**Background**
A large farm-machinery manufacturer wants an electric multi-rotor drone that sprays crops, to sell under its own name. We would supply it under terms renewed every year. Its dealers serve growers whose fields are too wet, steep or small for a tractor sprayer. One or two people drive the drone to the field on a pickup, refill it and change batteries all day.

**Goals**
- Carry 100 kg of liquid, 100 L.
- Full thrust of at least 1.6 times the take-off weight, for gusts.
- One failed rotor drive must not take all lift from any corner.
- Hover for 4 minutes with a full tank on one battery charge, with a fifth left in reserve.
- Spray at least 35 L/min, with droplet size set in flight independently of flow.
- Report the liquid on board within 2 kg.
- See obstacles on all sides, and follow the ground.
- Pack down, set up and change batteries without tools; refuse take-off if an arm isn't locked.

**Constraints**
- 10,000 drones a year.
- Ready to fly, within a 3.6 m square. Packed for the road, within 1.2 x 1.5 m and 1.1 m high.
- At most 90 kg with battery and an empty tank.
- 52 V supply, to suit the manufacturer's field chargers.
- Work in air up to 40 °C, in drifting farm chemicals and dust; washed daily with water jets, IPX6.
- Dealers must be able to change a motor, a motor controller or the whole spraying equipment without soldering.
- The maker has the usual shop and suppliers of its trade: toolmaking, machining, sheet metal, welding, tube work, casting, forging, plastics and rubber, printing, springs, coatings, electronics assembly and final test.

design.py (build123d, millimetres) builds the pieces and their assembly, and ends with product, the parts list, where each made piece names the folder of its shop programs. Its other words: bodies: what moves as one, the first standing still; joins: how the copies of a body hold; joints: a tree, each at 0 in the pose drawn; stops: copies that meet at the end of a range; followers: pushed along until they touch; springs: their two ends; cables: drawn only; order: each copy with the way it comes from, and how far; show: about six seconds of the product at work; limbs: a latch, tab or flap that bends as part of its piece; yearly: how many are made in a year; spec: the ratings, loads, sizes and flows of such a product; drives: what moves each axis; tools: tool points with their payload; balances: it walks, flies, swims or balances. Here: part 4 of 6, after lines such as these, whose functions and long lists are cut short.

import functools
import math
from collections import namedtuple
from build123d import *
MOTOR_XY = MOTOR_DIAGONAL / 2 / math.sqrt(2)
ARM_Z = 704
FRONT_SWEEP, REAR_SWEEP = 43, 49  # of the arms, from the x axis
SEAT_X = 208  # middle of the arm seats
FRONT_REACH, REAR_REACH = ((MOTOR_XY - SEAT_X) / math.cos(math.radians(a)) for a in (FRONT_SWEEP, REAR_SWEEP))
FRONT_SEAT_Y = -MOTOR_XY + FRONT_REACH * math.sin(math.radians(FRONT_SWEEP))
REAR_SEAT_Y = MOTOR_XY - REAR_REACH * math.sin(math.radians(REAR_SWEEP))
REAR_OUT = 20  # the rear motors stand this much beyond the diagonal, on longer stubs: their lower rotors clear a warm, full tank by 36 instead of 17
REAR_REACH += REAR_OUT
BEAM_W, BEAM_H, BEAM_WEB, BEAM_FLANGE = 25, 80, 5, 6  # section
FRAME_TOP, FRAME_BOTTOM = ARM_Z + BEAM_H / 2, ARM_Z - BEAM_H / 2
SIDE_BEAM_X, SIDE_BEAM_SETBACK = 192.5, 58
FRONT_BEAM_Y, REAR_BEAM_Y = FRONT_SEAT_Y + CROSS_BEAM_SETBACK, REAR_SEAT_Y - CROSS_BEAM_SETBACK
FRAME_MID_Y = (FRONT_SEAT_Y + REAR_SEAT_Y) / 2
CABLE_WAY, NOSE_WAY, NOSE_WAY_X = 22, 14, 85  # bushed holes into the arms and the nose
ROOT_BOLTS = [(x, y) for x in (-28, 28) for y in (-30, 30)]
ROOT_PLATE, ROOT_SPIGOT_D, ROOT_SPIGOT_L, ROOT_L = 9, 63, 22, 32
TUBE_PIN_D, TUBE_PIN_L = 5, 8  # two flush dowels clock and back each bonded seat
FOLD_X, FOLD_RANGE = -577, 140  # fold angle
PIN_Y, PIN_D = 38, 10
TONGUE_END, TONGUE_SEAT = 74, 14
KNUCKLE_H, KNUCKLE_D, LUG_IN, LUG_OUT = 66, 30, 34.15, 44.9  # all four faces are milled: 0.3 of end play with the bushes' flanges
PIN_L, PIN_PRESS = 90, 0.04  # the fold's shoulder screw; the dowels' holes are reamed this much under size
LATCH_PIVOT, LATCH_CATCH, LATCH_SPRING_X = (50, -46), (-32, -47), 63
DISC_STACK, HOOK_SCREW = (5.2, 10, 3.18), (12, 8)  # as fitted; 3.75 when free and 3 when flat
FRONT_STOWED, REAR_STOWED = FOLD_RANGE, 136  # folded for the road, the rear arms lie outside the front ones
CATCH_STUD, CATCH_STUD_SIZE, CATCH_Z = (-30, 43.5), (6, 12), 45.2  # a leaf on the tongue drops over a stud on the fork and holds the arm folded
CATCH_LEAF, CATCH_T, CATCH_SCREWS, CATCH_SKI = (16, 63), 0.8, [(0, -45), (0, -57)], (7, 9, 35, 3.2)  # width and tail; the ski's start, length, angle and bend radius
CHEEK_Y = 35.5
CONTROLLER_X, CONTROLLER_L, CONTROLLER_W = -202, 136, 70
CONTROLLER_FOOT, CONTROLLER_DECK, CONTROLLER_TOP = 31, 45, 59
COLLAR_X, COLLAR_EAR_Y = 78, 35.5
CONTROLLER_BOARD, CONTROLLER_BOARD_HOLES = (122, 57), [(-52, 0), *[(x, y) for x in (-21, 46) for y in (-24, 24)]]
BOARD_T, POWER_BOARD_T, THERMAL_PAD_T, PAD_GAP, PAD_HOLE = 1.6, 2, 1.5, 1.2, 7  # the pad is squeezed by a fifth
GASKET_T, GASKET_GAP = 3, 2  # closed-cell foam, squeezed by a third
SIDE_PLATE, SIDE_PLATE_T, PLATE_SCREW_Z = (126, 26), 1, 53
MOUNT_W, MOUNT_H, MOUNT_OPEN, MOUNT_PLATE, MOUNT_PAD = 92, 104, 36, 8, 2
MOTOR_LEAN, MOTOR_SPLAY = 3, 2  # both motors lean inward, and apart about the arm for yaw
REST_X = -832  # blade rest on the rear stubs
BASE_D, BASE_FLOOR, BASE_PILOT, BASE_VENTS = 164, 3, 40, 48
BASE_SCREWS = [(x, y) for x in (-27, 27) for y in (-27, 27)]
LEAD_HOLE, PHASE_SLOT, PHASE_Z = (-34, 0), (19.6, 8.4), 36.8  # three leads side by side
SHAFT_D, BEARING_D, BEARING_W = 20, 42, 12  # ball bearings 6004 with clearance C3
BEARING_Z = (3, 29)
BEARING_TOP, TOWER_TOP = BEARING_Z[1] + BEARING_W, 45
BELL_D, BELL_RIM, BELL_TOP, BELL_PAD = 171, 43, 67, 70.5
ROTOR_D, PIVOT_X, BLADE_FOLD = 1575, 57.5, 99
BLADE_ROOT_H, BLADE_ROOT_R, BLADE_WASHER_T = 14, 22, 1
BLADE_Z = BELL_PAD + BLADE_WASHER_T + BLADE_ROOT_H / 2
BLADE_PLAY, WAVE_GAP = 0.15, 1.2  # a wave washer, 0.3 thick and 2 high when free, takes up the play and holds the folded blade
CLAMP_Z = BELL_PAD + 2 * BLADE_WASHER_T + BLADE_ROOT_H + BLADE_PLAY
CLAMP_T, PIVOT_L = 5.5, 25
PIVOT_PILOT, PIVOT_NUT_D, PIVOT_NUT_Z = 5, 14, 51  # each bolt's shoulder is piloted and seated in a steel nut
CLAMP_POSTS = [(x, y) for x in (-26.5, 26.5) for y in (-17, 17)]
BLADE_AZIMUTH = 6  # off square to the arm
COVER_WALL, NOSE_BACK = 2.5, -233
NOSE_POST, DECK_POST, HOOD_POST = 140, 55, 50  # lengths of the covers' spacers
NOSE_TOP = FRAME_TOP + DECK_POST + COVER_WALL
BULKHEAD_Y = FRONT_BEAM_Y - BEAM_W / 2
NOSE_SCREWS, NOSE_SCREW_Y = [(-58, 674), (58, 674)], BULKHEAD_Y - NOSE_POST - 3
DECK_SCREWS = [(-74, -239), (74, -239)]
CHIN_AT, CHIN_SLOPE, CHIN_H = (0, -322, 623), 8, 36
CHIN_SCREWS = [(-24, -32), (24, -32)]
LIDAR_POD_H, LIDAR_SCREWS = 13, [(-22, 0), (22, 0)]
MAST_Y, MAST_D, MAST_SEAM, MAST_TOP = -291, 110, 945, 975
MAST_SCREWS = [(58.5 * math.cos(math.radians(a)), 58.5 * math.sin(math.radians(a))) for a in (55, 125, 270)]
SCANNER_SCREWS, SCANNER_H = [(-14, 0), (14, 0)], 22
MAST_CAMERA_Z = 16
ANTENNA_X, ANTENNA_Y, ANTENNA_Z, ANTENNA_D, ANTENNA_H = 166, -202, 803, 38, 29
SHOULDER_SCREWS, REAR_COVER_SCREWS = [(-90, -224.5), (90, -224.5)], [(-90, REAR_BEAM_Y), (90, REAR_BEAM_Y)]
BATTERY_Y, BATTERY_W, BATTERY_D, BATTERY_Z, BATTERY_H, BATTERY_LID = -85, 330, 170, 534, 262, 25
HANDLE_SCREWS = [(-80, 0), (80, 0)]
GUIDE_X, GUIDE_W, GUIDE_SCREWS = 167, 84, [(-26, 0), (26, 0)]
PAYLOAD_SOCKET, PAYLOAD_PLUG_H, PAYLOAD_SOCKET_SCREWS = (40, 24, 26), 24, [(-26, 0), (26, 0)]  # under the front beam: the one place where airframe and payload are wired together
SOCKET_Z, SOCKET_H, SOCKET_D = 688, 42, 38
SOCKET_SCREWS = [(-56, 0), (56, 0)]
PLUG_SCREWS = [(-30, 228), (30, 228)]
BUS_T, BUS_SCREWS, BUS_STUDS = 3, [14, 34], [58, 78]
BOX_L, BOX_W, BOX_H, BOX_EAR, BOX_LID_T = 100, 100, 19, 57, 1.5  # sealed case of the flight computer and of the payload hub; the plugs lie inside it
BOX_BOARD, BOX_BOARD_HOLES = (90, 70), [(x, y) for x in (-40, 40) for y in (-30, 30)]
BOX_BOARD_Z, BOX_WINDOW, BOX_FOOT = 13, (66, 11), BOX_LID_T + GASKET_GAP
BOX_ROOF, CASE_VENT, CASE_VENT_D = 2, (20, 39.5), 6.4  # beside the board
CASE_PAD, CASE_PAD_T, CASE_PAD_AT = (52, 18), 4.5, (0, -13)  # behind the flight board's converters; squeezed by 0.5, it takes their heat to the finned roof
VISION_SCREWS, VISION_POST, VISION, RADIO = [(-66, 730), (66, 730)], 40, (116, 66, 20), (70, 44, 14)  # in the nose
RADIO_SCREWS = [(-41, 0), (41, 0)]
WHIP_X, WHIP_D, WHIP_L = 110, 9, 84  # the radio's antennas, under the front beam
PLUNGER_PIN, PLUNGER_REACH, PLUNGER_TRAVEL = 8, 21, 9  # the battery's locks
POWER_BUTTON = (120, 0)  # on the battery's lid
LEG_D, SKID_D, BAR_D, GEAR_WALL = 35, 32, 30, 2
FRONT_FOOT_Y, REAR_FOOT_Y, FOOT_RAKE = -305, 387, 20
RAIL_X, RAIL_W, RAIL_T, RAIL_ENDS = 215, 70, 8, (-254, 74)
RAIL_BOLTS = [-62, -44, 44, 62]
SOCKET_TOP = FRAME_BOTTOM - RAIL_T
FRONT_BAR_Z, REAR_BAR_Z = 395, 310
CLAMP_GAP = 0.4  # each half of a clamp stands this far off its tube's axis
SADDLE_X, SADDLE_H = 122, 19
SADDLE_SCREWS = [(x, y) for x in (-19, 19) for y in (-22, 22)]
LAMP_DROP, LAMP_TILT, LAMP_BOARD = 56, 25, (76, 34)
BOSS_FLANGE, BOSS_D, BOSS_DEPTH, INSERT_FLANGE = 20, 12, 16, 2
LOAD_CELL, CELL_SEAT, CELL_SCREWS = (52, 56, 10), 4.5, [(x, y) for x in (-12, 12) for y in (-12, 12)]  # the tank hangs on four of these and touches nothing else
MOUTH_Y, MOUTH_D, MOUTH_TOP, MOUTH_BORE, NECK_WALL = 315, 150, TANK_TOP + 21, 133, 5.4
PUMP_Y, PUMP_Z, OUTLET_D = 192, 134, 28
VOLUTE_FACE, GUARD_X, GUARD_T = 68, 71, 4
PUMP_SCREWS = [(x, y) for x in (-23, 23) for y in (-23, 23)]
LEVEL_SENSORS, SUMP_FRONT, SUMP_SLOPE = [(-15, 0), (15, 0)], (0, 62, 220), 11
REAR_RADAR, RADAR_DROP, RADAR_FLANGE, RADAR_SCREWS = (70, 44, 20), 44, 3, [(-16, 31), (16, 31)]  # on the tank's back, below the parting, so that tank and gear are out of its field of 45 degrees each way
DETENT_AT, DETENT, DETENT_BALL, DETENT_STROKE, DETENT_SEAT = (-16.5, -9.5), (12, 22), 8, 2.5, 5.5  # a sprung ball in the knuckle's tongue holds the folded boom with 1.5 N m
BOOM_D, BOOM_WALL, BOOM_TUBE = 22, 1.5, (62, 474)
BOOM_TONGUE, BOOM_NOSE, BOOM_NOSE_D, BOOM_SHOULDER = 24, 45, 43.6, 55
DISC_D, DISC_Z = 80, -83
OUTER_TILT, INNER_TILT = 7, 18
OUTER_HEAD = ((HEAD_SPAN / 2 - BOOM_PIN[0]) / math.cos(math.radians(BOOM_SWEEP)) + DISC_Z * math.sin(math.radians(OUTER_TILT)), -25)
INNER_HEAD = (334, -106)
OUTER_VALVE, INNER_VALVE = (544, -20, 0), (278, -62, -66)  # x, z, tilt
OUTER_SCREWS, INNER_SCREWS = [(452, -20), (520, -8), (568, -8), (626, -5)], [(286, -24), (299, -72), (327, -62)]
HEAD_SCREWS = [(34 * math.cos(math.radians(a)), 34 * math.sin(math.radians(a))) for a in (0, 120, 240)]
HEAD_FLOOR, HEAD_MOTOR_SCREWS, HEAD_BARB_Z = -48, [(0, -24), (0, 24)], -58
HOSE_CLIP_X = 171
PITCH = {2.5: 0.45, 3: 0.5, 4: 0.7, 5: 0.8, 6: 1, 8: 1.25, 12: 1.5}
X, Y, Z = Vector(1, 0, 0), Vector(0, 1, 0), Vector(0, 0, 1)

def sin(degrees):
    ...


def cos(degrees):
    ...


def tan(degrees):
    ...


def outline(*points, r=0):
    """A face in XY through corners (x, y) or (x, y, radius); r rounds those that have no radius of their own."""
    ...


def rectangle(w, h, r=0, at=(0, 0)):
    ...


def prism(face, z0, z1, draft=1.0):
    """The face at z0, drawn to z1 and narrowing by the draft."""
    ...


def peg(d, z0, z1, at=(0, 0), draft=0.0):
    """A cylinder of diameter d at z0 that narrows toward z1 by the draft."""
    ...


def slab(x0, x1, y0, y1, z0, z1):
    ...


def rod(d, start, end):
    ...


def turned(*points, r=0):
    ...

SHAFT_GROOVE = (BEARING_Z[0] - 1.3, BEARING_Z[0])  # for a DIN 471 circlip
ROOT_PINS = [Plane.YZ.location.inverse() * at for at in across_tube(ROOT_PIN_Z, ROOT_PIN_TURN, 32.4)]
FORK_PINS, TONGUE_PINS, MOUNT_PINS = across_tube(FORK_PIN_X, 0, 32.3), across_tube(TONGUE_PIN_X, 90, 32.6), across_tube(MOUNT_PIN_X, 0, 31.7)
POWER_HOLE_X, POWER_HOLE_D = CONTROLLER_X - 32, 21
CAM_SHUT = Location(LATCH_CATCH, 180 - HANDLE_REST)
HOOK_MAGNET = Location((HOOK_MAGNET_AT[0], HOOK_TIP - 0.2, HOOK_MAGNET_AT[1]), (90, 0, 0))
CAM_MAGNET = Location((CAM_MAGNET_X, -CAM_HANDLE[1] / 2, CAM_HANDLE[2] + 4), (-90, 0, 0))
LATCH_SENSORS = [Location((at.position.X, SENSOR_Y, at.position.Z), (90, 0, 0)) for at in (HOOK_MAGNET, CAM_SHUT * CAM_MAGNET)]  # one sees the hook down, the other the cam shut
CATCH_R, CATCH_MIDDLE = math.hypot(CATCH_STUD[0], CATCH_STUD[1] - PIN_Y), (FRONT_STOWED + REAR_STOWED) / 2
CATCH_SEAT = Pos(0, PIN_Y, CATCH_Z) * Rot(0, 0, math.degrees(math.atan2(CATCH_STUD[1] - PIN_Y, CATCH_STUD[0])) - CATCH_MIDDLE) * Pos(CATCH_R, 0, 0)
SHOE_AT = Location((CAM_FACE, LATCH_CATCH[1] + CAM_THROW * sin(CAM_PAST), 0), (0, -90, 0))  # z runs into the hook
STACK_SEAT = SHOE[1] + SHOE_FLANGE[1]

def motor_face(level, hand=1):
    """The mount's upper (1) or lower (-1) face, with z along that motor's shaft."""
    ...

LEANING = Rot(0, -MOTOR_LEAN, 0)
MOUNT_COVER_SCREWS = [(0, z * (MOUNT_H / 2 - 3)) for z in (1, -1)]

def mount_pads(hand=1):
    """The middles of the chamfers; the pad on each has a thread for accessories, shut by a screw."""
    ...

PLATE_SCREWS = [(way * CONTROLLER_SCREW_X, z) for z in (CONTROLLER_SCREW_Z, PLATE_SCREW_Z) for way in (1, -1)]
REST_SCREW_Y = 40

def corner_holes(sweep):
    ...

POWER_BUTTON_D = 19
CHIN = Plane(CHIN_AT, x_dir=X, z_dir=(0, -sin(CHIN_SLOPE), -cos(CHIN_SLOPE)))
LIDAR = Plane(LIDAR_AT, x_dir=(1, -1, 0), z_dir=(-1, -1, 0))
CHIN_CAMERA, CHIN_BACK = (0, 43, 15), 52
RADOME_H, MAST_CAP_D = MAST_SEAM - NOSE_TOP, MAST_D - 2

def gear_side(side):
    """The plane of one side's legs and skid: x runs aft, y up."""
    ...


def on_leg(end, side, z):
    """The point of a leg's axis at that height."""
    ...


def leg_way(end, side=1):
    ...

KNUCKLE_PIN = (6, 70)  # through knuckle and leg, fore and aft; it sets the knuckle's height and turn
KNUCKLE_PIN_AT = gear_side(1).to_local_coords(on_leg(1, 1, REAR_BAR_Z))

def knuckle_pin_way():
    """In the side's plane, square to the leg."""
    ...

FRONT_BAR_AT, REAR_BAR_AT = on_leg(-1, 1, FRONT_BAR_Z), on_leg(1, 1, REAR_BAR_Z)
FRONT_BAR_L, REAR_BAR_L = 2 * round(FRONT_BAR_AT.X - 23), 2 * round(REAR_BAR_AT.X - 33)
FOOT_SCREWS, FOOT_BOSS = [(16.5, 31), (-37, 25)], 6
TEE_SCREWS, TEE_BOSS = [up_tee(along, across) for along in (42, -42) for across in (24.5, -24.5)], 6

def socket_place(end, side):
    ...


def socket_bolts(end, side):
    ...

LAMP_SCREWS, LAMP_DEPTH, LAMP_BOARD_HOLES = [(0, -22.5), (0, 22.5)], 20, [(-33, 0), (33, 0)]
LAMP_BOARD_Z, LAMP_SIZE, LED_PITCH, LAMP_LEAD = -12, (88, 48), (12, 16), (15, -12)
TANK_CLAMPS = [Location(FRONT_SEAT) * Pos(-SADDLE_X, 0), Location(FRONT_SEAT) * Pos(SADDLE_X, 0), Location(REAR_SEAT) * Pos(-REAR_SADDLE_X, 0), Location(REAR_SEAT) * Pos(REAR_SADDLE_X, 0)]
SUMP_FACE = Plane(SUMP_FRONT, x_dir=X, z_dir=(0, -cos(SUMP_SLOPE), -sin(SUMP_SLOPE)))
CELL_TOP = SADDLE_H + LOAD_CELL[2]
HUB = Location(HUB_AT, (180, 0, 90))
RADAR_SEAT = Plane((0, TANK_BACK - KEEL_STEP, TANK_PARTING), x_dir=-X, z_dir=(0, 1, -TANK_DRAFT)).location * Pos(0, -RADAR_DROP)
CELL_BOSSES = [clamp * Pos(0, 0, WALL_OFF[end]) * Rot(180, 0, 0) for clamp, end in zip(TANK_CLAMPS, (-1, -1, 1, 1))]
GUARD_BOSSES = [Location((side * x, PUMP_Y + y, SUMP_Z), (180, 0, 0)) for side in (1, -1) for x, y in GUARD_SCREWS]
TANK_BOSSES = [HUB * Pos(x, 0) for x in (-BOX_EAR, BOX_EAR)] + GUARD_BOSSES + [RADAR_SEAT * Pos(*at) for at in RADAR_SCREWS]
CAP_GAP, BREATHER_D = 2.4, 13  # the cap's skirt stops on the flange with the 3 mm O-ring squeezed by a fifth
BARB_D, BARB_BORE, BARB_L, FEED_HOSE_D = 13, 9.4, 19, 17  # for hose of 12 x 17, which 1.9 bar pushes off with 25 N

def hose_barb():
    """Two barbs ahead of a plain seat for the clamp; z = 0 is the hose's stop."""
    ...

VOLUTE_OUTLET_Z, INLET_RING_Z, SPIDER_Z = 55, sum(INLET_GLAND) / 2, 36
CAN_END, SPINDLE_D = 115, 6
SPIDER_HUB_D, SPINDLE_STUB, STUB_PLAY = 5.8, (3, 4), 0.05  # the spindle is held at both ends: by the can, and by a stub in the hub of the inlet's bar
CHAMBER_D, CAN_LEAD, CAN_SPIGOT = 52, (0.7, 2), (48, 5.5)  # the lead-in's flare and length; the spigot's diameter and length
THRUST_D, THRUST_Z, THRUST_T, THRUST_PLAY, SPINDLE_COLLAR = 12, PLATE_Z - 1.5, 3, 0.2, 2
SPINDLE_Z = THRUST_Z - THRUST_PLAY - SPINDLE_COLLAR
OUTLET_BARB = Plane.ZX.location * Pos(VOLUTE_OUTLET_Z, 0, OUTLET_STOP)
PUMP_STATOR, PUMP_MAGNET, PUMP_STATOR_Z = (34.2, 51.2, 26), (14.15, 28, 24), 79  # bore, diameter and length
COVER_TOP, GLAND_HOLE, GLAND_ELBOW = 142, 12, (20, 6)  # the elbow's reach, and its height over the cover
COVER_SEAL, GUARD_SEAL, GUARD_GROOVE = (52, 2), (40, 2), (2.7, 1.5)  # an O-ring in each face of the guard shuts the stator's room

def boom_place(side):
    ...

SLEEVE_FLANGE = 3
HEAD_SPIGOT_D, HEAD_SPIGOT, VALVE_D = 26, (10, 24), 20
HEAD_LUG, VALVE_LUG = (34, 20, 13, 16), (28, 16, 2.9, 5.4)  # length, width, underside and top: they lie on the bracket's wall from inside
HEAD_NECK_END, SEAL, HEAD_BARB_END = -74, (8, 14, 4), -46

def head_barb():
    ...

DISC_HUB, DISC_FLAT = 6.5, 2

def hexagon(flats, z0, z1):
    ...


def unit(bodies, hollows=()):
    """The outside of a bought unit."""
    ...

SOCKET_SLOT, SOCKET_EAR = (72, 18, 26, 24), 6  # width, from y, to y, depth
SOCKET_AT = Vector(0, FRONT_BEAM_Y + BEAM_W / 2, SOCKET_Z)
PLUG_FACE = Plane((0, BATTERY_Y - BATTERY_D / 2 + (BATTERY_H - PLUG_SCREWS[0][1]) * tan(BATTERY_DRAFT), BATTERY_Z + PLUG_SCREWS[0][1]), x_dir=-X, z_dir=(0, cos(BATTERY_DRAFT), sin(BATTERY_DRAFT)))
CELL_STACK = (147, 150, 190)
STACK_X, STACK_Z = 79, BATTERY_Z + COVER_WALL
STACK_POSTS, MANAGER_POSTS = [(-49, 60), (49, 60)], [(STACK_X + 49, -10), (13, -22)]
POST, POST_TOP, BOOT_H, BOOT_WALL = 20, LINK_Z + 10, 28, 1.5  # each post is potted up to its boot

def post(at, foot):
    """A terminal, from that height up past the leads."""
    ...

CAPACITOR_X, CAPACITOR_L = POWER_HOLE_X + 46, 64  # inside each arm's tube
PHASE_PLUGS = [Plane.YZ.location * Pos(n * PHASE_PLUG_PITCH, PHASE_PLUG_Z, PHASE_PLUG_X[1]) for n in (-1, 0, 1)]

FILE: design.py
# The leads through each seal of the flight computer (0) and the payload hub (1), by edge: name, x and diameter
LEADS = {(0, -1): {"rear right": (-27, 3.5), "front right": (-19, 3.5), "payload": (-11.5, 4), "minus": (-4, 3.5), "plus": (4, 3.5), "altimeter": (11.5, 3), "front left": (19, 3.5), "rear left": (27, 3.5)},
         (0, 1): {"right antenna": (-28, 3), "vision": (-17, 4), "scanner": (-5, 5), "radio": (6.5, 3), "battery": (17, 4), "left antenna": (28, 3)},
         (1, -1): {"minus": (-25, 7.5), "plus": (-15, 7.5), "pump": (-5, 4.5), "level": (1, 3), "sensor": (5.5, 3), "rear cell": (10, 3), "front cell": (14.5, 3), "outer": (20.5, 4.5), "inner": (27.5, 4.5)},
         (1, 1): {"flight": (-24, 4), "lamp": (-15, 4), "pump": (-5, 4.5), "level": (1, 3), "sensor": (5.5, 3), "rear cell": (10, 3), "front cell": (14.5, 3), "outer": (20.5, 4.5), "inner": (27.5, 4.5)}}
LEAD_Z, SEAL_SQUEEZE = BOX_WINDOW[1] / 2, 1.5
LEAD_SEALS = {"Lower lead seal": (0, -1), "Upper lead seal": (0, 1), "Left lead seal": (1, -1), "Right lead seal": (1, 1)}


def lead_seal(box, edge):
    """A slit block with a hole for each lead; its lips straddle the case's wall."""
    wall = edge * (BOX_W / 2 - 1.15)
    return unit([prism(rectangle(BOX_WINDOW[0] + 2 * SEAL_SQUEEZE, 8, at=(0, wall)), 0, BOX_WINDOW[1] + SEAL_SQUEEZE, 3), *[prism(rectangle(BOX_WINDOW[0] + 5, 2, at=(0, wall + way * 2.5)), 0, BOX_WINDOW[1] + 3, 0) for way in (1, -1)]],
                [rod(d, (x, wall - 5, LEAD_Z), (x, wall + 5, LEAD_Z)) for x, d in LEADS[box, edge].values()])


def fuse_holder(lead):
    """In line, along z; the lead runs into both ends."""
    r = lead / 2
    return unit([turned((r, -16), (r + 1.2, -16), (r + 3, -11), (r + 3, 11), (r + 1.2, 16), (r, 16))])


def make_battery_manager():
    return unit([slab(-140, 140, -45, 45, 0, 8), *[slab(x - 1.5, x + 1.5, -45, 45, 8, 16) for x in range(-100, 101, 20)],
                 *[post((side * x, y), STACK_Z + CELL_STACK[2]) for x, y in MANAGER_POSTS for side in (1, -1)]])


def make_power_button():
    """It snaps into the lid on a seal."""
    return unit([peg(POWER_BUTTON_D + 3, 0, 1.5), peg(14, 0, 2.5), peg(POWER_BUTTON_D, 0, -20), peg(POWER_BUTTON_D + 1.4, -COVER_WALL - 0.1, -COVER_WALL - 3)])


def make_plunger_body():
    """z = 0 is the beam's outer face."""
    return unit([hexagon(14, 0, 5), peg(12, 0, -10)], [peg(PLUNGER_PIN + 0.1, 5, -10)])


def make_plunger_pin():
    """Its spring holds it in; pulled and given a quarter turn, it rests out."""
    return unit([turned((0, -BEAM_W - PLUNGER_REACH), (PLUNGER_PIN / 2 - 1, -BEAM_W - PLUNGER_REACH), (PLUNGER_PIN / 2, 1 - BEAM_W - PLUNGER_REACH), (PLUNGER_PIN / 2, 5), (7, 5), (7, 10), (11, 14), (11, 19, 2), (0, 19))])


def make_detent_body():
    """z = 0 is the face that its ball stands out of."""
    return unit([peg(DETENT[0], 0, DETENT[1])], [peg(DETENT_BALL + 0.1, 0, DETENT_BALL + 1), hexagon(6, DETENT[1] - 5, DETENT[1])])


def make_detent_ball():
    return unit([Pos(0, 0, DETENT_BALL / 2 - DETENT_STROKE) * Solid.make_sphere(DETENT_BALL / 2)])


def ears(screws, d):
    """A unit's flat ears, and their holes."""
    return prism(rectangle(2 * screws[1][0] + 3 * d, 3 * d, d), 0, 3, 0), [peg(d + 0.5, 0, 3, (x, 0)) for x, _ in screws]


def make_vision_computer():
    strip, holes = ears(VISION_SCREWS, 4)
    return unit([prism(rectangle(*VISION[:2], 4), 0, VISION[2], 0), strip], [*holes, *[peg(4, VISION[2], VISION[2] - 9, at) for at in RADIO_SCREWS]])


def make_radio():
    strip, holes = ears(RADIO_SCREWS, 4)
    return unit([prism(rectangle(*RADIO[:2], 4), 0, RADIO[2], 0), strip], holes)


def payload_plug_nose(play):
    """Keyed by a cut corner, with a latch's barb on each flank."""
    x, y, mouth = 16 + play, 8 + play, PAYLOAD_SOCKET[2]
    barbs = [Plane.YZ * prism(outline((side * 7, mouth - 12), (side * y, mouth - 12), (side * (y + 0.6), mouth - 8), (side * (y + 0.6), mouth - 6 + play), (side * 7, mouth - 6 + play)), -5 - play, 5 + play, 0) for side in (1, -1)]
    return prism(outline((-x, -y), (x, -y), (x, y - 4), (x - 4, y), (-x, y)), mouth - 14 - play, mouth, 0).fuse(*barbs)


def make_payload_socket():
    """z points down from the beam."""
    strip, holes = ears(PAYLOAD_SOCKET_SCREWS, 4)
    return unit([prism(rectangle(*PAYLOAD_SOCKET[:2], 3), 0, PAYLOAD_SOCKET[2], 0), strip], [*holes, payload_plug_nose(0.1)])


def make_payload_plug():
    """Drawn as it sits in the socket."""
    *size, mouth = PAYLOAD_SOCKET
    return unit([prism(rectangle(*size, 3), mouth, mouth + PAYLOAD_PLUG_H, 0), payload_plug_nose(0)])


def make_radio_antenna():
    return unit([turned((0, -8), (2.5, -8), (2.5, 0), (WHIP_D / 2 + 1.5, 0), (WHIP_D / 2 + 1.5, 42), (WHIP_D / 2, 46), (WHIP_D / 2 - 0.5, WHIP_L, 2), (0, WHIP_L))])


def make_antenna():
    return unit([turned((0, 0), (ANTENNA_D / 2, 0), (ANTENNA_D / 2 - 0.6, ANTENNA_H, 2), (0, ANTENNA_H))], [peg(4, 0, 9)])


def make_lidar():
    return unit([prism(rectangle(65, 65, 6), 0, 19, 4), *[peg(7, 18, 20.5, (x, y)) for x in (-24, 24) for y in (-24, 24)]], [peg(3, 0, 8, at) for at in LIDAR_SCREWS])


def make_lidar_dome():
    return unit([turned((0, 19), (24, 19), (24, 41, 21), (0, 41))])


def camera(barrel, reach, body):
    """The lens looks along z."""
    return unit([peg(barrel, 0, -reach), slab(-body / 2, body / 2, -body / 2, body / 2, -reach - 0.8 * body, -reach)], [peg(0.7 * barrel, 0, -1, draft=30)])


def make_scanner_stator():
    return unit([peg(40, 0, 12)], [peg(12.1, 4, 12), peg(8, 0, 4), *[peg(3, 0, 7, at) for at in SCANNER_SCREWS]])


def make_scanner_rotor():
    return unit([peg(40, 12.2, SCANNER_H), peg(12, 4.1, 13)], [peg(3, SCANNER_H, SCANNER_H - 7, at) for at in SCANNER_SCREWS])


def make_radar_head():
    return unit([peg(40, 0, 3), slab(-4, 4, -15, 15, 0, 12), slab(-6, 6, -35, 35, 10, 108)], [peg(3.4, 0, 3, at) for at in SCANNER_SCREWS])


def bar_unit(span, *bodies):
    """A unit with two band clips for a crossbar on its back."""
    return unit([*[rod(BAR_D + 4, (x - 4, 0, 0), (x + 4, 0, 0)) for x in (-span, span)], *[slab(x - 4, x + 4, -9, 9, -24, -BAR_D / 2 + 3) for x in (-span, span)], *bodies], [rod(BAR_D, (-30, 0, 0), (30, 0, 0))])


FLOW_IN, FLOW_OUT = (14, 0, -54 - BARB_L), (28 + BARB_L, 0, -42)
FLOW_BARBS = [Location(Plane(Vector(side * x, y, z) - out * BARB_L, x_dir=Y, z_dir=out)) for side in (1, -1) for (x, y, z), out in ((FLOW_IN, -Z), (FLOW_OUT, X * side))]


def make_flow_meter():
    corner = lambda side: (side * FLOW_IN[0], 0, FLOW_OUT[2])
    ways = [((side * x, y, z), corner(side)) for side in (1, -1) for x, y, z in (FLOW_IN, FLOW_OUT)]
    return bar_unit(20, slab(-28, 28, -20, 20, -54, -24).fuse(*[at * hose_barb() for at in FLOW_BARBS]).cut(*[rod(BARB_BORE, *ends) for ends in ways]))


HOSE_SQUEEZE, CLAMP_BAND, CLAMP_SEAT = 0.5, 0.6, (2, 9)  # on the diameter; the band's thickness, and its place behind the barbs


def make_hose_end():
    """The length of hose that sits on a barb."""
    return unit([peg(FEED_HOSE_D, 0, BARB_L)], [hose_barb()])


def make_hose_clamp():
    """x runs through its ear."""
    bore = FEED_HOSE_D - HOSE_SQUEEZE
    return unit([peg(bore + 2 * CLAMP_BAND, *CLAMP_SEAT), slab(bore / 2, bore / 2 + 4, -2, 2, *CLAMP_SEAT)], [peg(bore, *CLAMP_SEAT)])


def make_load_cell():
    """Its frame is screwed to a saddle (z = 0) and its raised middle to the tank. It reads the force square to the wall and along its slope, so that the gear's own bending drops out of the four cells' sum."""
    length, width, high = LOAD_CELL
    return unit([prism(rectangle(length, width, 6), 0, high - 1, 0), prism(rectangle(34, 34, 5), 0, high, 0)],
                [*[peg(4, 0, high, at) for at in SADDLE_SCREWS], *[peg(d, 0, top, at) for at in CELL_SCREWS for d, top in ((4.5, high), (7.6, CELL_SEAT))]])


def make_pump_spindle():
    r, tip = (SPINDLE_STUB[0] - STUB_PLAY) / 2, SPINDLE_Z - SPINDLE_STUB[1]
    return unit([peg(THRUST_D, SPINDLE_Z, SPINDLE_Z + SPINDLE_COLLAR), peg(SPINDLE_D, SPINDLE_Z, CAN_END), turned((0, tip), (r - 0.5, tip), (r, tip + 1), (r, SPINDLE_Z), (0, SPINDLE_Z))])


def make_rear_radar():
    """It looks along z, and hangs by the flange on its upper edge."""
    width, height, depth = REAR_RADAR
    return unit([prism(rectangle(width, height, 8), 0, depth, 8), prism(rectangle(50, 22, 6, at=(0, RADAR_SCREWS[0][1] - 3)), 0, RADAR_FLANGE, 0)], [peg(4.5, 0, RADAR_FLANGE, at) for at in RADAR_SCREWS])


CABLE_EYE, HOSE_EYE = LEG_D / 2 + 7, LEG_D / 2 + 10


def make_cable_clip():
    """A band round a leg, with eyes for two leads."""
    eyes = [(CABLE_EYE, y) for y in (-4.5, 4.5)]
    return unit([peg(LEG_D + 3, -4, 4), *[peg(12, -4, 4, at) for at in eyes], slab(-LEG_D / 2 - 5, -LEG_D / 2, -2.5, 2.5, -4, 4)], [peg(LEG_D, -4, 4), *[peg(8.2, -4, 4, at) for at in eyes]])


COUPLING_D, COUPLING_COLLAR, ELBOW_Z, ELBOW_SPIGOT = 18, 5, 16, -3
COUPLING_BARB, ELBOW_BARB = Location((HOSE_EYE, 0, -COUPLING_COLLAR), (180, 0, 0)), Location(Plane((COUPLING_D / 2, 0, ELBOW_Z), x_dir=Z, z_dir=X))


def make_hose_coupling():
    """A barb on a band round a leg."""
    at = (HOSE_EYE, 0)
    return unit([peg(LEG_D + 3, -4, 4), peg(COUPLING_D, -COUPLING_COLLAR, COUPLING_COLLAR, at), COUPLING_BARB * hose_barb(), slab(-LEG_D / 2 - 5, -LEG_D / 2, -2.5, 2.5, -4, 4)],
                [peg(LEG_D, -4, 4), peg(BARB_D, ELBOW_SPIGOT, COUPLING_COLLAR, at), peg(BARB_BORE, -COUPLING_COLLAR - BARB_L, COUPLING_COLLAR, at)])


def make_coupling_elbow():
    """The coupling's upper half, which is turned toward the flow meter."""
    return unit([peg(COUPLING_D, COUPLING_COLLAR, ELBOW_Z + COUPLING_D / 2), peg(BARB_D, ELBOW_SPIGOT, COUPLING_COLLAR), ELBOW_BARB * peg(BARB_D + 2, -6, 0), ELBOW_BARB * hose_barb()],
                [peg(BARB_BORE, ELBOW_SPIGOT, ELBOW_Z + BARB_BORE / 2 + 0.5), ELBOW_BARB * peg(BARB_BORE - 0.2, -COUPLING_D / 2, BARB_L)])


TEE_BARB = (18.5, 18)  # off the boom's axis, and half its length


def make_hose_tee():
    """Clipped to the boom, along z; it parts the feed between both valves."""
    x, reach = TEE_BARB
    ways = [((x, 0, -reach), (x, 0, reach)), ((x, 0, 0), (x + 14, 0, 14))]
    return unit([peg(BOOM_D + 3, -4, 4), slab(0, x, -3, 3, -4, 4), slab(-BOOM_D / 2 - 5, -BOOM_D / 2, -2.5, 2.5, -4, 4), *[rod(10.5, *ends) for ends in ways]], [peg(BOOM_D, -4, 4), *[rod(7.5, *ends) for ends in ways]])


HEAD_SHAFT_END = DISC_Z - 8


def make_head_stator():
    return unit([peg(54, HEAD_FLOOR, HEAD_FLOOR + 34)], [peg(41, HEAD_FLOOR + 3, HEAD_FLOOR + 31), peg(SEAL[0] + 0.06, HEAD_FLOOR, HEAD_FLOOR + 3), *[peg(3, HEAD_FLOOR, HEAD_FLOOR + 8, at) for at in HEAD_MOTOR_SCREWS]])


def make_head_rotor():
    return unit([peg(40, HEAD_FLOOR + 3.2, HEAD_FLOOR + 30.8), peg(SEAL[0], HEAD_FLOOR + 4, DISC_Z + DISC_HUB), peg(5, DISC_Z + DISC_HUB, HEAD_SHAFT_END)],
                [slab(DISC_FLAT, 4, -4, 4, HEAD_SHAFT_END, DISC_Z + DISC_HUB)])


def make_hose_ferrule():
    """Drawn with the hose's end that it squeezes onto the head's barb."""
    return unit([Plane.YZ * peg(14.6, HEAD_BARB_END, HEAD_BARB_END + 12, (0, HEAD_BARB_Z))], [head_barb()])


VALVE_PORT = (27, -17)


def make_valve():
    x, z = VALVE_PORT
    return unit([peg(VALVE_D, -6, 12), prism(rectangle(*VALVE_LUG[:2], 2), *VALVE_LUG[2:], 0), peg(25, -0.3, -25, draft=3), rod(11, (-x, 0, z), (x, 0, z)),
                 *[rod(15, (way * x, 0, z), (way * (x - 9), 0, z)) for way in (1, -1)], rod(7, (-x + 4, 0, z), (-x + 4, 0, z - 13)), rod(12, (-x + 4, -4, z - 14), (-x + 4, 4, z - 14))],
                [rod(7, (-x, 0, z), (x, 0, z))])


# ======== Where each copy sits
Arm = namedtuple("Arm", "name at hand reach")  # hand: the side that its fold's pin is on
ARMS = [Arm(name, Location((x * MOTOR_XY, y * MOTOR_XY, ARM_Z), (0, 0, y * (90 - x * (90 - sweep)))) * Pos(REAR_OUT * (y > 0), 0, 0), -x * y, reach) for name, x, y, sweep, reach in (
    ("front left", 1, -1, FRONT_SWEEP, FRONT_REACH), ("front right", -1, -1, FRONT_SWEEP, FRONT_REACH), ("rear left", 1, 1, REAR_SWEEP, REAR_REACH), ("rear right", -1, 1, REAR_SWEEP, REAR_REACH))]
Motor = namedtuple("Motor", "name arm base rotor level sense")  # sense: 1 anticlockwise, seen from above
MOTORS = [Motor(f"{arm.name} {'upper' if level > 0 else 'lower'} rotor", arm, base := arm.at * motor_face(level, arm.hand), base * Rot(0, 0, 90 - level * arm.hand * BLADE_AZIMUTH), level, -level * arm.hand)
          for arm in ARMS for level in (1, -1)]
OVER, ALONG_X, SIDES = Rot(180, 0, 0), Plane.YZ.location, (1, -1)


def flipped(sign):
    return Rot(90 - 90 * sign, 0, 0)


def spots(places, points, z=0.0, turn=Location()):
    return [place * Pos(*at, z) * turn for place in places for at in points]


BASES, ROTORS = [m.base for m in MOTORS], [m.rotor for m in MOTORS]
PIVOTS = [m.rotor * Rot(0, 0, turn) * Pos(PIVOT_X, 0, 0) for m in MOTORS for turn in (0, 180)]
BLADES = [pivot * Pos(0, 0, BLADE_Z) * flipped(MOTORS[k // 2].level) for k, pivot in enumerate(PIVOTS)]
ROOTS = [arm.at * Pos(-arm.reach, 0, 0) * ALONG_X for arm in ARMS]

FOLDS = [arm.at * Pos(FOLD_X, 0, 0) * flipped(arm.hand) for arm in ARMS]
STOWED = [FRONT_STOWED] * 2 + [REAR_STOWED] * 2
PINS = [arm.at * Pos(FOLD_X, arm.hand * PIN_Y, 0) for arm in ARMS]
CONTROLLERS = [arm.at * Pos(CONTROLLER_X, 0, 0) * flipped(level) for arm in ARMS for level in (1, -1)]
CONTROLLER_BOARDS = [at * Pos(0, 0, CONTROLLER_DECK - PAD_GAP) * OVER for at in CONTROLLERS]
FLANKS = [at * Rot(0, 0, turn) * Plane.XZ.location * Pos(0, 0, CONTROLLER_W / 2) for at in CONTROLLERS for turn in (0, 180)]
MOUNT_COVERS = [arm.at * LEANING * flipped(arm.hand) * Plane.XZ.location * Pos(0, 0, MOUNT_OPEN) for arm in ARMS]
RESTS = [arm.at * Pos(REST_X, 0, 0) * ALONG_X * Rot(0, 0, 180) for arm in ARMS[2:]]
CORNERS = [Location((x * SEAT_X, y, ARM_Z), turn) for x, y, turn in ((1, FRONT_SEAT_Y, (180, 0, 0)), (-1, FRONT_SEAT_Y, (0, 0, 180)), (1, REAR_SEAT_Y, (0, 0, 0)), (-1, REAR_SEAT_Y, (0, 180, 0)))]
GUIDES = [Location(Plane((side * (SIDE_BEAM_X - BEAM_W / 2), FRAME_MID_Y, ARM_Z), x_dir=-Y * side, z_dir=-X * side)) for side in SIDES]
BUS_PLATES = [Location(SOCKET_AT + Vector(0, SOCKET_D / 2, -BUS_T), (0, 0, turn)) for turn in (0, 180)]
PAYLOAD_PORT = Location((0, FRONT_BEAM_Y, FRAME_BOTTOM), (180, 0, 0))
FUSES = [Location(Plane(at, z_dir=along)) for at, along in (((48, BULKHEAD_Y - 36, 646), (1, 0, 0)), ((52, FRONT_BEAM_Y, FRAME_BOTTOM - 16), (1, 0, 0)))]
BOXES = [Location(Plane((0, BULKHEAD_Y, ARM_Z), x_dir=X, z_dir=-Y)), HUB * Pos(0, 0, INSERT_FLANGE)]
CASES = spots(BOXES, [(0, 0)], BOX_FOOT)
BOX_BOARDS = spots(CASES, [(0, 0)], BOX_BOARD_Z, OVER)
VISION_UNIT = Plane.XZ.location * Pos(0, VISION_SCREWS[0][1], VISION_POST - BULKHEAD_Y)
RADIO_UNIT = VISION_UNIT * Pos(0, 0, VISION[2])
PLUNGERS = [Location(Plane((side * (SIDE_BEAM_X + BEAM_W / 2), FRAME_MID_Y, ARM_Z), z_dir=X * side)) for side in SIDES]
BATTERY, MAST, DECK = Pos(0, BATTERY_Y, BATTERY_Z + BATTERY_H), Pos(0, MAST_Y, NOSE_TOP), Pos(0, 0, FRAME_TOP)
MAST_CAP = Location((0, MAST_Y, MAST_SEAM), (0, 0, 45))
ANTENNAS = [Pos(side * ANTENNA_X, ANTENNA_Y, ANTENNA_Z) for side in SIDES]
FEET = [Location(gear_side(side)) * Location((y, 0, 0), (0, 90 + 90 * end, 0)) for side in SIDES for end, y in ((-1, FRONT_FOOT_Y), (1, REAR_FOOT_Y))]
TEES = [Location(Plane(on_leg(-1, side, FRONT_BAR_Z), x_dir=-X * side, z_dir=(-X * side).cross(leg_way(-1, side)))) for side in SIDES]
METER, RADAR = Pos(0, REAR_BAR_AT.Y, REAR_BAR_Z), RADAR_SEAT * Pos(0, 0, INSERT_FLANGE)
LAMP = Location(Plane((0, FRONT_BAR_AT.Y, FRONT_BAR_Z), x_dir=X, z_dir=(0, -cos(LAMP_TILT), -sin(LAMP_TILT))))
LAMP_FACE = LAMP * Pos(0, -LAMP_DROP)
PUMPS = [Location(Plane((0, PUMP_Y, PUMP_Z), x_dir=Y * side, z_dir=X * side)) for side in SIDES]
VOLUTES = [at * Rot(0, 0, -90 * side) for at, side in zip(PUMPS, SIDES)]
BOOMS = [boom_place(side) for side in SIDES]
BRACKETS = [boom * Plane.XZ.location for boom in BOOMS]
DETENTS = [boom * Pos(DETENT_AT[0], side * DETENT_AT[1], 0.2 - BOOM_TONGUE / 2) for boom, side in zip(BOOMS, SIDES)]
HEADS = [boom * Location((x, 0, z), (0, -tilt, 0)) for boom in BOOMS for (x, z), tilt in ((OUTER_HEAD, OUTER_TILT), (INNER_HEAD, INNER_TILT))]
VALVES = [boom * Location((x, 0, z), (0, -tilt, 0)) for boom in BOOMS for x, z, tilt in (OUTER_VALVE, INNER_VALVE)]
HOSE_TEES = [at * Pos(HOSE_CLIP_X, 0, 0) * ALONG_X * Rot(0, 0, 35 * side - 90) for at, side in zip(BOOMS, SIDES)]
HOSE_D, CABLE_CLIP_Z, HOSE_CLIP_Z = 15, (545, 492), 378


def leg_clip(end, side, z=HOSE_CLIP_Z):
    way = leg_way(end, side)
    toward = Vector(-side, 0.6 * end * -1, 0) if end < 0 else Vector(0.1 * side, -1, 0)
    return Location(Plane(on_leg(end, side, z), x_dir=toward - way * way.dot(toward), z_dir=way))


ELBOWS = [leg_clip(1, side) * Location((HOSE_EYE, 0, 0), (0, 0, -90 * side)) for side in SIDES]
HOSE_ENDS = [end for k, side in enumerate(SIDES) for end in (VOLUTES[k] * OUTLET_BARB * Rot(0, 0, 180), *[METER * at for at in FLOW_BARBS[2 * k:2 * k + 2]], ELBOWS[k] * ELBOW_BARB, leg_clip(1, side) * COUPLING_BARB)]


def roof(y):
    """The nose's wall thickness under the mast."""
    return COVER_WALL + 0.0105 * (DECK_SCREWS[0][1] - y)


PLACES = {
    # Motors and rotors
    "Motor base": BASES, "Stator": BASES, "Magnet ring": ROTORS, "Motor bell": ROTORS, "Motor shaft": ROTORS,
    "Bearing outer ring": [at * Pos(0, 0, z) for at in BASES for z in BEARING_Z], "Bearing inner ring": [at * Pos(0, 0, z) for at in BASES for z in BEARING_Z],
    "Bearing spacer": spots(BASES, [(0, 0)], BEARING_Z[0] + BEARING_W), "Bearing circlip": spots(BASES, [(0, 0)], BEARING_TOP), "Shaft circlip": spots(BASES, [(0, 0)], SHAFT_GROOVE[1] - 1.2),
    "Motor screw": spots(BASES, BASE_SCREWS, BASE_FLOOR), "Blade clamp": ROTORS, "Clamp screw": spots(ROTORS, CLAMP_POSTS, CLAMP_Z + CLAMP_T),
    **{f"{hand} {part}": [at for k, at in enumerate(BLADES) if MOTORS[k // 2].sense == sense] for hand, sense in (("Left", 1), ("Right", -1)) for part in ("blade", "blade skin")},
    "Pivot nut": spots(PIVOTS, [(0, 0)], PIVOT_NUT_Z),
    "Blade bush": spots(PIVOTS, [(0, 0)], BELL_PAD + BLADE_WASHER_T + 0.5), "Blade bolt": spots(PIVOTS, [(0, 0)], BELL_PAD + PIVOT_L),
    "Blade washer": [at * Pos(0, 0, z) for at in PIVOTS for z in (BELL_PAD, CLAMP_Z - BLADE_PLAY - BLADE_WASHER_T)], "Wave washer": spots(PIVOTS, [(0, 0)], CLAMP_Z - BLADE_PLAY),
    "Motor grommet": spots(BASES, [LEAD_HOLE], -0.2, Rot(0, 0, 90)),
    # Arms
    "Root flange": ROOTS, "Root screw": spots(ROOTS, ROOT_BOLTS, ROOT_PLATE),
    "Front stub": spots(ROOTS[:2], [(0, 0)], 3 - ROOT_SPIGOT_L), "Rear stub": spots(ROOTS[2:], [(0, 0)], 3 - ROOT_SPIGOT_L),
    "Hinge fork": FOLDS, "Hinge tongue": FOLDS, "Hinge bush": [at * flipped(way) * Pos(0, 0, KNUCKLE_H / 2) for at in PINS for way in SIDES],
    "Hinge pin": spots(PINS, [(0, 0)], PIN_L / 2), "Hinge nut": spots(PINS, [(0, 0)], -PIN_L / 2, OVER),
    "Latch lever": FOLDS, "Latch pin": spots(FOLDS, [LATCH_PIVOT], -27.5), "Catch pin": spots(FOLDS, [LATCH_CATCH], -27.5),
    "Latch spring": [at * Plane.XZ.location * Pos(LATCH_SPRING_X, 0, CHEEK_Y - 2) for at in FOLDS],
    "Latch cam": [at * CAM_SHUT for at in FOLDS], "Cam magnet": [at * CAM_SHUT * CAM_MAGNET for at in FOLDS], "Hook magnet": [at * HOOK_MAGNET for at in FOLDS],
    **{name: [at * SHOE_AT * Pos(0, 0, z) for at in FOLDS] for name, z in (("Hook shoe", 0), ("Disc spring stack", STACK_SEAT), ("Hook screw", STACK_SEAT + DISC_STACK[2] + HOOK_SCREW[1]))},
    "Latch sensor": [at * sensor for at in FOLDS for sensor in LATCH_SENSORS],
    "Fold catch": [at * CATCH_SEAT * Pos(0, CATCH_R * tan(CATCH_MIDDLE - stowed), 0) for at, stowed in zip(FOLDS, STOWED)],
    "Catch screw": spots([at * CATCH_SEAT for at in FOLDS], CATCH_SCREWS, CATCH_T), "Catch stud": spots(FOLDS, [CATCH_STUD], CATCH_Z + 3.5 - CATCH_STUD_SIZE[1]),
    "Tube dowel": [at * pin * Pos(0, 0, -TUBE_PIN_L) for root, fold, arm in zip(ROOTS, FOLDS, ARMS) for at, pins in ((root, ROOT_PINS), (fold, FORK_PINS + TONGUE_PINS), (arm.at, MOUNT_PINS)) for pin in pins],
    "Arm tube": [arm.at * Pos(FOLD_X + TONGUE_SEAT, 0, 0) * ALONG_X for arm in ARMS],
    "Tube doubler": [arm.at * Pos(POWER_HOLE_X, 0, 0) * ALONG_X * OVER for arm in ARMS], "Bus capacitor": [arm.at * Pos(CAPACITOR_X, 0, 0) * ALONG_X for arm in ARMS],
    "Left mount": [arm.at for arm in ARMS if arm.hand > 0], "Right mount": [arm.at for arm in ARMS if arm.hand < 0],
    "Mount cover": MOUNT_COVERS, "Mount cover screw": spots(MOUNT_COVERS, MOUNT_COVER_SCREWS, 3), "Pad screw": [arm.at * pad * Pos(0, 0, MOUNT_PAD) for arm in ARMS for pad in mount_pads(arm.hand)],
    "Controller tray": CONTROLLERS, "Controller case": CONTROLLERS, "Controller board": CONTROLLER_BOARDS, "Thermal pad": spots(CONTROLLERS, [(0, 0)], CONTROLLER_DECK - (PAD_GAP + THERMAL_PAD_T) / 2),
    "Controller gasket": spots(CONTROLLERS, [(0, 0)], CONTROLLER_DECK - (GASKET_GAP + GASKET_T) / 2), "Arm socket": spots(CONTROLLERS, [(POWER_HOLE_X - CONTROLLER_X, 0)]),
    "Phase socket": CONTROLLERS, "Phase plug": [at * pole for at in CONTROLLERS for pole in PHASE_PLUGS],
    "Collar screw": spots(CONTROLLERS, [(-COLLAR_X, COLLAR_EAR_Y), (COLLAR_X, COLLAR_EAR_Y)], 4.4), "Controller board screw": spots(CONTROLLER_BOARDS, CONTROLLER_BOARD_HOLES, POWER_BOARD_T),
    "Side plate": [at * Pos(0, CONTROLLER_FOOT) * Rot(-1, 0, 0) * Pos(0, -CONTROLLER_FOOT) for at in FLANKS],
    **{name: spots(FLANKS, screws, SIDE_PLATE_T - (screws[0][1] - CONTROLLER_FOOT - 2) * tan(1)) for name, screws in (("Controller screw", PLATE_SCREWS[:2]), ("Plate screw", PLATE_SCREWS[2:]))},
    "Lead grommet": [arm.at * Pos(-MOUNT_W / 2 - 0.3 - level * PHASE_Z * tan(MOTOR_LEAN), 0, level * PHASE_Z) * ALONG_X for arm in ARMS for level in (1, -1)],
    "Blade rest": RESTS, "Rest screw": [at * Pos(-5, REST_SCREW_Y, 0) * Rot(0, -90, 0) for at in RESTS],
    # Frame, supply and battery
    "Side beam": [Location(Plane((side * SIDE_BEAM_X, FRAME_MID_Y, ARM_Z), x_dir=X * side, z_dir=-Y * side)) for side in SIDES],
    "Front beam": [Location(Plane((0, FRONT_BEAM_Y, ARM_Z), x_dir=-Y, z_dir=-X))], "Rear beam": [Location(Plane((0, REAR_BEAM_Y, ARM_Z), x_dir=Y, z_dir=X))],
    "Front corner": CORNERS[:2], "Rear corner": CORNERS[2:], "Corner bush": spots(ROOTS, [(0, 0)], -72),
    "Beam bush": spots([Plane.XZ.location], [(side * NOSE_WAY_X, ARM_Z) for side in SIDES], -BULKHEAD_Y - BEAM_W),
    "Frame screw": [at * Location(Plane(hole.at, z_dir=-hole.along)) for at in CORNERS for way in (X, Y) for hole in corner_holes(0) if hole.d == 6.6 and hole.along == -way],
    "Battery guide": GUIDES, "Guide screw": spots(GUIDES, GUIDE_SCREWS, 4), "Plunger body": PLUNGERS, "Plunger pin": PLUNGERS,
    "Battery socket": [Pos(SOCKET_AT)], "Socket screw": [Location(Plane((x, SOCKET_AT.Y + SOCKET_EAR, ARM_Z), z_dir=Y)) for x, _ in SOCKET_SCREWS],
    "Bus plate": BUS_PLATES, "Bus screw": spots(BUS_PLATES, [(x, 0) for x in BUS_SCREWS], 0, OVER),
    "Terminal screw": spots(BUS_PLATES, [(x, 0) for x in BUS_STUDS], BUS_T), "Terminal nut": spots(BUS_PLATES, [(x, 0) for x in BUS_STUDS], 0, OVER),
    "Computer fuse": FUSES[:1], "Payload fuse": FUSES[1:], "Payload socket": [PAYLOAD_PORT], "Payload plug": [PAYLOAD_PORT],
    "Battery tub": [BATTERY], "Battery lid": [BATTERY], "Battery handle": [BATTERY * Pos(0, 0, BATTERY_LID)], "Handle screw": spots([BATTERY], HANDLE_SCREWS, BATTERY_LID + 3),
    "Cell stack": [Pos(side * STACK_X, BATTERY_Y, STACK_Z) for side in SIDES], "Battery manager": [Pos(0, BATTERY_Y, STACK_Z + CELL_STACK[2])], "Power button": spots([BATTERY], [POWER_BUTTON], BATTERY_LID),
    "Battery plug": [Pos(SOCKET_AT)], "Plug screw": spots([PLUG_FACE.location], [(x, 0) for x, _ in PLUG_SCREWS], COVER_WALL),
    "Terminal boot": [Location((side * x, BATTERY_Y + y, POST_TOP), (0, 0, 90 - side * (90 - turn))) for side in SIDES for (x, y), turn in zip([(STACK_X + x, y) for x, y in STACK_POSTS] + MANAGER_POSTS, (180, -90, 90, -90))],
    # Electronics, covers and sensors
    "Case lid": BOXES, "Electronics case": CASES, "Case screw": spots(CASES, [(-BOX_EAR, 0), (BOX_EAR, 0)], 4), "Case gasket": spots(CASES, [(0, 0)], -GASKET_GAP),
    **{name: [CASES[box]] for name, (box, _) in LEAD_SEALS.items()}, "Case vent": spots(CASES, [CASE_VENT], BOX_H), "Case pad": spots(CASES[:1], [CASE_PAD_AT], BOX_H - BOX_ROOF, OVER),
    "Vision spacer": spots([Plane.XZ.location], VISION_SCREWS, -BULKHEAD_Y), "Vision computer": [VISION_UNIT], "Radio": [RADIO_UNIT],
    "Unit screw": spots([VISION_UNIT], [(x, 0) for x, _ in VISION_SCREWS], 3) + spots([RADIO_UNIT], RADIO_SCREWS, 3) + spots([PAYLOAD_PORT], PAYLOAD_SOCKET_SCREWS, 3),
    "Radio antenna": [Pos(side * WHIP_X, FRONT_BEAM_Y, FRAME_BOTTOM) * OVER for side in SIDES],
    "Flight board": BOX_BOARDS[:1], "Payload board": BOX_BOARDS[1:], "Board screw": spots(BOX_BOARDS, BOX_BOARD_HOLES, BOARD_T) + spots([LAMP_FACE], LAMP_BOARD_HOLES, LAMP_BOARD_Z + BOARD_T),
    "Nose shell": [Location()], "Nose spacer": spots([Plane.XZ.location], NOSE_SCREWS, -BULKHEAD_Y), "Deck spacer": spots([DECK], DECK_SCREWS),
    "Hood spacer": spots([DECK], SHOULDER_SCREWS + REAR_COVER_SCREWS), "Shoulder cover": [DECK], "Rear cover": [DECK],
    "Cover screw": (spots([Plane.XZ.location], NOSE_SCREWS, -NOSE_SCREW_Y) + spots([DECK], DECK_SCREWS, DECK_POST + COVER_WALL)
                    + spots([DECK], SHOULDER_SCREWS + REAR_COVER_SCREWS, HOOD_POST + COVER_WALL) + spots(ANTENNAS, [(0, 0)], -COVER_WALL, OVER)),
    "Antenna": ANTENNAS, "Chin": [CHIN.location], "Chin screw": spots([CHIN.location], CHIN_SCREWS, -COVER_WALL, OVER),
    "Pilot camera": [CHIN.location * Location(Vector(CHIN_CAMERA) + Y * 13, (-90, 0, 0))], "Downward radar": [CHIN.location * Pos(0, -5, CHIN_H - 12.4)],
    "Lidar pod": [LIDAR.location], "Lidar": [LIDAR.location * Pos(0, 0, LIDAR_POD_H)], "Lidar dome": [LIDAR.location * Pos(0, 0, LIDAR_POD_H)],
    "Lidar screw": spots([LIDAR.location], LIDAR_SCREWS, -COVER_WALL, OVER),
    "Radome": [MAST], "Mast screw": [MAST * Pos(x, y, -roof(MAST_Y + y) - 0.03) * OVER for x, y in MAST_SCREWS], "Mast cap": [MAST_CAP],
    "Mast camera": [MAST_CAP * Rot(0, 0, turn) * ALONG_X * Pos(0, MAST_CAMERA_Z, MAST_CAP_D / 2 + 2) for turn in range(0, 360, 90)],
    "Scanner stator": [MAST], "Scanner rotor": [MAST], "Radar head": [MAST * Pos(0, 0, SCANNER_H)],
    "Scanner screw": spots([MAST], SCANNER_SCREWS, -roof(MAST_Y) - 0.03, OVER) + spots([MAST], SCANNER_SCREWS, SCANNER_H + 3),
    # Landing gear
    "Front leg": [Location(gear_side(side)) for side in SIDES], "Rear leg": [Location(gear_side(side)) for side in SIDES], "Skid": [Location(gear_side(side)) for side in SIDES],
    "Foot cap": FEET, "Foot body": FEET, "Foot screw": spots(FEET, FOOT_SCREWS, FOOT_BOSS),
    "Tee cap": TEES, "Tee body": TEES, "Tee screw": spots(TEES, TEE_SCREWS, TEE_BOSS),
    "Front bar": [Pos(-FRONT_BAR_L / 2, FRONT_BAR_AT.Y, FRONT_BAR_Z) * ALONG_X], "Rear bar": [Pos(-REAR_BAR_L / 2, REAR_BAR_AT.Y, REAR_BAR_Z) * ALONG_X],
    "Front socket": [socket_place(-1, side) for side in SIDES], "Rear socket": [socket_place(1, side) for side in SIDES],
    "Left rail": [Pos(RAIL_X, 0, SOCKET_TOP)], "Right rail": [Pos(-RAIL_X, 0, SOCKET_TOP)],
    "Leg screw": [at for side in SIDES for end in (-1, 1) for at in socket_bolts(end, side)],
    "Rail screw": [Pos(side * SIDE_BEAM_X, FRAME_MID_Y + along, FRAME_TOP) for side in SIDES for along in RAIL_BOLTS],
    "Cable clip": [leg_clip(-1, 1, z) for z in CABLE_CLIP_Z], "Hose coupling": [leg_clip(1, side) for side in SIDES], "Coupling elbow": ELBOWS,
    "Lamp housing": [LAMP], "Lamp strap": [LAMP], "Lamp screw": spots([LAMP], LAMP_SCREWS, 4.4), "Lamp board": [LAMP_FACE * Pos(0, 0, LAMP_BOARD_Z)], "Lamp lens": [LAMP_FACE * Pos(0, 0, -CLAMP_GAP)],
    "Lamp gland": spots([LAMP_FACE], [LAMP_LEAD], -LAMP_DEPTH, OVER),
    # Tank and pumps
    "Tank": [Location()], "Cell boss": CELL_BOSSES, "Tank boss": TANK_BOSSES, "Tank insert": spots(CELL_BOSSES, CELL_SCREWS) + TANK_BOSSES,
    "Filler neck": [Pos(0, MOUTH_Y, MOUTH_TOP)], "Tank cap": [Pos(0, MOUTH_Y, MOUTH_TOP + CAP_GAP)], "Fill screen": [Pos(0, MOUTH_Y, MOUTH_TOP)],
    "Cap seal": [Pos(0, MOUTH_Y, MOUTH_TOP + CAP_GAP / 2)], "Breather": [Pos(0, MOUTH_Y, MOUTH_TOP + CAP_GAP + 3)], "Tank cradle": spots(TANK_CLAMPS[2:], [(0, 0)], CELL_TOP),
    "Level sensor": spots([SUMP_FACE.location], LEVEL_SENSORS), "Saddle": [at * flipped(way) for at in TANK_CLAMPS for way in SIDES],
    "Tank screw": spots(TANK_CLAMPS, SADDLE_SCREWS, -SADDLE_H, OVER), "Load cell": spots(TANK_CLAMPS, [(0, 0)], SADDLE_H), "Cell screw": spots(TANK_CLAMPS, CELL_SCREWS, SADDLE_H + CELL_SEAT, OVER),
    "Flow meter": [METER], "Rear radar": [RADAR], "Radar screw": spots([RADAR], RADAR_SCREWS, RADAR_FLANGE), "Outlet tee": [Pos(0, PUMP_Y, PUMP_Z)],
    "Pump volute": VOLUTES, "Pump can": PUMPS, "Impeller": PUMPS, "Pump cover": PUMPS, "Left guard": PUMPS[:1], "Right guard": PUMPS[1:],
    "Pump stator": spots(PUMPS, [(0, 0)], PUMP_STATOR_Z), "Pump magnet": spots(PUMPS, [(0, 0)], PUMP_STATOR_Z + 1), "Pump spindle": PUMPS, "Thrust ring": spots(PUMPS, [(0, 0)], THRUST_Z),
    "Inlet seal": spots(PUMPS, [(0, 0)], INLET_RING_Z), "Can seal": spots(PUMPS, [(0, 0)], VOLUTE_FACE - CAN_LEAD[1] - 1.4), "Pump screw": spots(PUMPS, PUMP_SCREWS, GUARD_X + GUARD_T + 4),
    "Cover seal": spots(PUMPS, [(0, 0)], GUARD_X + GUARD_T - GUARD_GROOVE[1] / 2), "Guard seal": spots(PUMPS, [(0, 0)], GUARD_X + GUARD_GROOVE[1] / 2), "Pump gland": spots(PUMPS, [(0, 0)], COVER_TOP),
    "Hose end": HOSE_ENDS, "Hose clamp": HOSE_ENDS,

    "Guard screw": [at * Pos(0, 0, INSERT_FLANGE + 3.45) for at in GUARD_BOSSES],
    # Booms and atomizers
    "Left knuckle": BOOMS[:1], "Right knuckle": BOOMS[1:], "Boom root": [at * flipped(side) for at, side in zip(BOOMS, SIDES)], "Boom pin": spots(BOOMS, [(0, 0)], -20),
    "Lock sleeve": [at * ALONG_X for at in BOOMS], "Sleeve collar": [at * ALONG_X for at in BOOMS], "Sleeve spring": [at * Pos(BOOM_SHOULDER + SLEEVE_FLANGE, 0, 0) * ALONG_X for at in BOOMS],
    "Boom tube": [at * Pos(BOOM_TUBE[0], 0, 0) * ALONG_X for at in BOOMS],
    "Hose tee": HOSE_TEES, "Hose ferrule": HEADS, "Detent body": DETENTS, "Detent ball": DETENTS,
    "Knuckle pin": [Location(gear_side(side)) * Location(Plane(KNUCKLE_PIN_AT, z_dir=knuckle_pin_way())) * Pos(0, 0, -KNUCKLE_PIN[1] / 2) for side in SIDES],
    "Outer bracket cap": BRACKETS, "Outer bracket body": BRACKETS, "Inner bracket cap": BRACKETS, "Inner bracket body": BRACKETS, "Bracket screw": spots(BRACKETS, OUTER_SCREWS + INNER_SCREWS, 4),
    "Valve": VALVES, "Head housing": HEADS, "Head cap": HEADS, "Head screw": spots(HEADS, HEAD_SCREWS, 3), "Head stator": HEADS, "Head rotor": HEADS,
    "Head motor screw": spots(HEADS, HEAD_MOTOR_SCREWS, HEAD_FLOOR - 2.5, OVER), "Shaft seal": spots(HEADS, [(0, 0)], HEAD_NECK_END + 2),
    "Spray disc": spots(HEADS, [(0, 0)], DISC_Z), "Wing nut": spots(HEADS, [(0, 0)], DISC_Z, OVER),
}


def placed(name, shape):
    return [at * shape for at in PLACES[name]]


# ======== The product's lists
def every(*names):
    return [f"{name}-{k + 1}" for name in names for k in range(len(PLACES[name]))]


def share(k, of, *names):
    """The copies that belong to the k-th of several like groups."""
    return [copy for name in names for copy in every(name)[k * len(PLACES[name]) // of:(k + 1) * len(PLACES[name]) // of]]


def one(name, k=0):
    return f"{name}-{k + 1}"


def place_of(copy):
    name, number = copy.rsplit("-", 1)
    return PLACES[name][int(number) - 1]


def xyz(vector):
    return [round(v, 5) for v in Vector(vector)]


def located(place, local):
    return (place * Location(Vector(local))).position


def point(place, *local):
    return xyz(located(place, local or (0, 0, 0)))


def way(place, local=Z):
    return xyz(located(place, local) - place.position)


def blade(k, part="blade"):
    sense = MOTORS[k // 2].sense
    return one(f"{'Left' if sense > 0 else 'Right'} {part}", sum(MOTORS[i // 2].sense == sense for i in range(k)))


def mount(k):
    return one("Left mount" if ARMS[k].hand > 0 else "Right mount", sum(arm.hand == ARMS[k].hand for arm in ARMS[:k]))


def stub(k):
    return every("Front stub", "Rear stub")[k]


def dowels(k, seat):
    """Of one arm's root flange (0), fork (1), tongue (2) or mount (3)."""
    return share(4 * k + seat, 16, "Tube dowel")


def thread(d, start, end, male=False, pitch=None):
    return {"male": male, "d": d, "pitch": pitch or PITCH[d], "from": xyz(start), "to": xyz(end)}


def holes_in(d, spots, z0, z1):
    return [thread(d, (*at, z0), (*at, z1)) for at in spots]


def bought(name, material, grams, finish="black plastic", **more):
    return {"bought": name, "material": material, "grams": grams, "finish": finish, **more}


BLACK_PAINT, GREY_PAINT, ANODISED = "#1d1d1f paint", "#a2a3a6 paint", "#232325 anodised"
BLACK, GREY, DARK, WHITE = "#1d1d1f plastic", "#96979b plastic", "#46474a plastic", "#d4d5d8 plastic"
CAST, TOUGH_CAST, NYLON = "aluminium A380", "aluminium A356", "PA6-GF30"
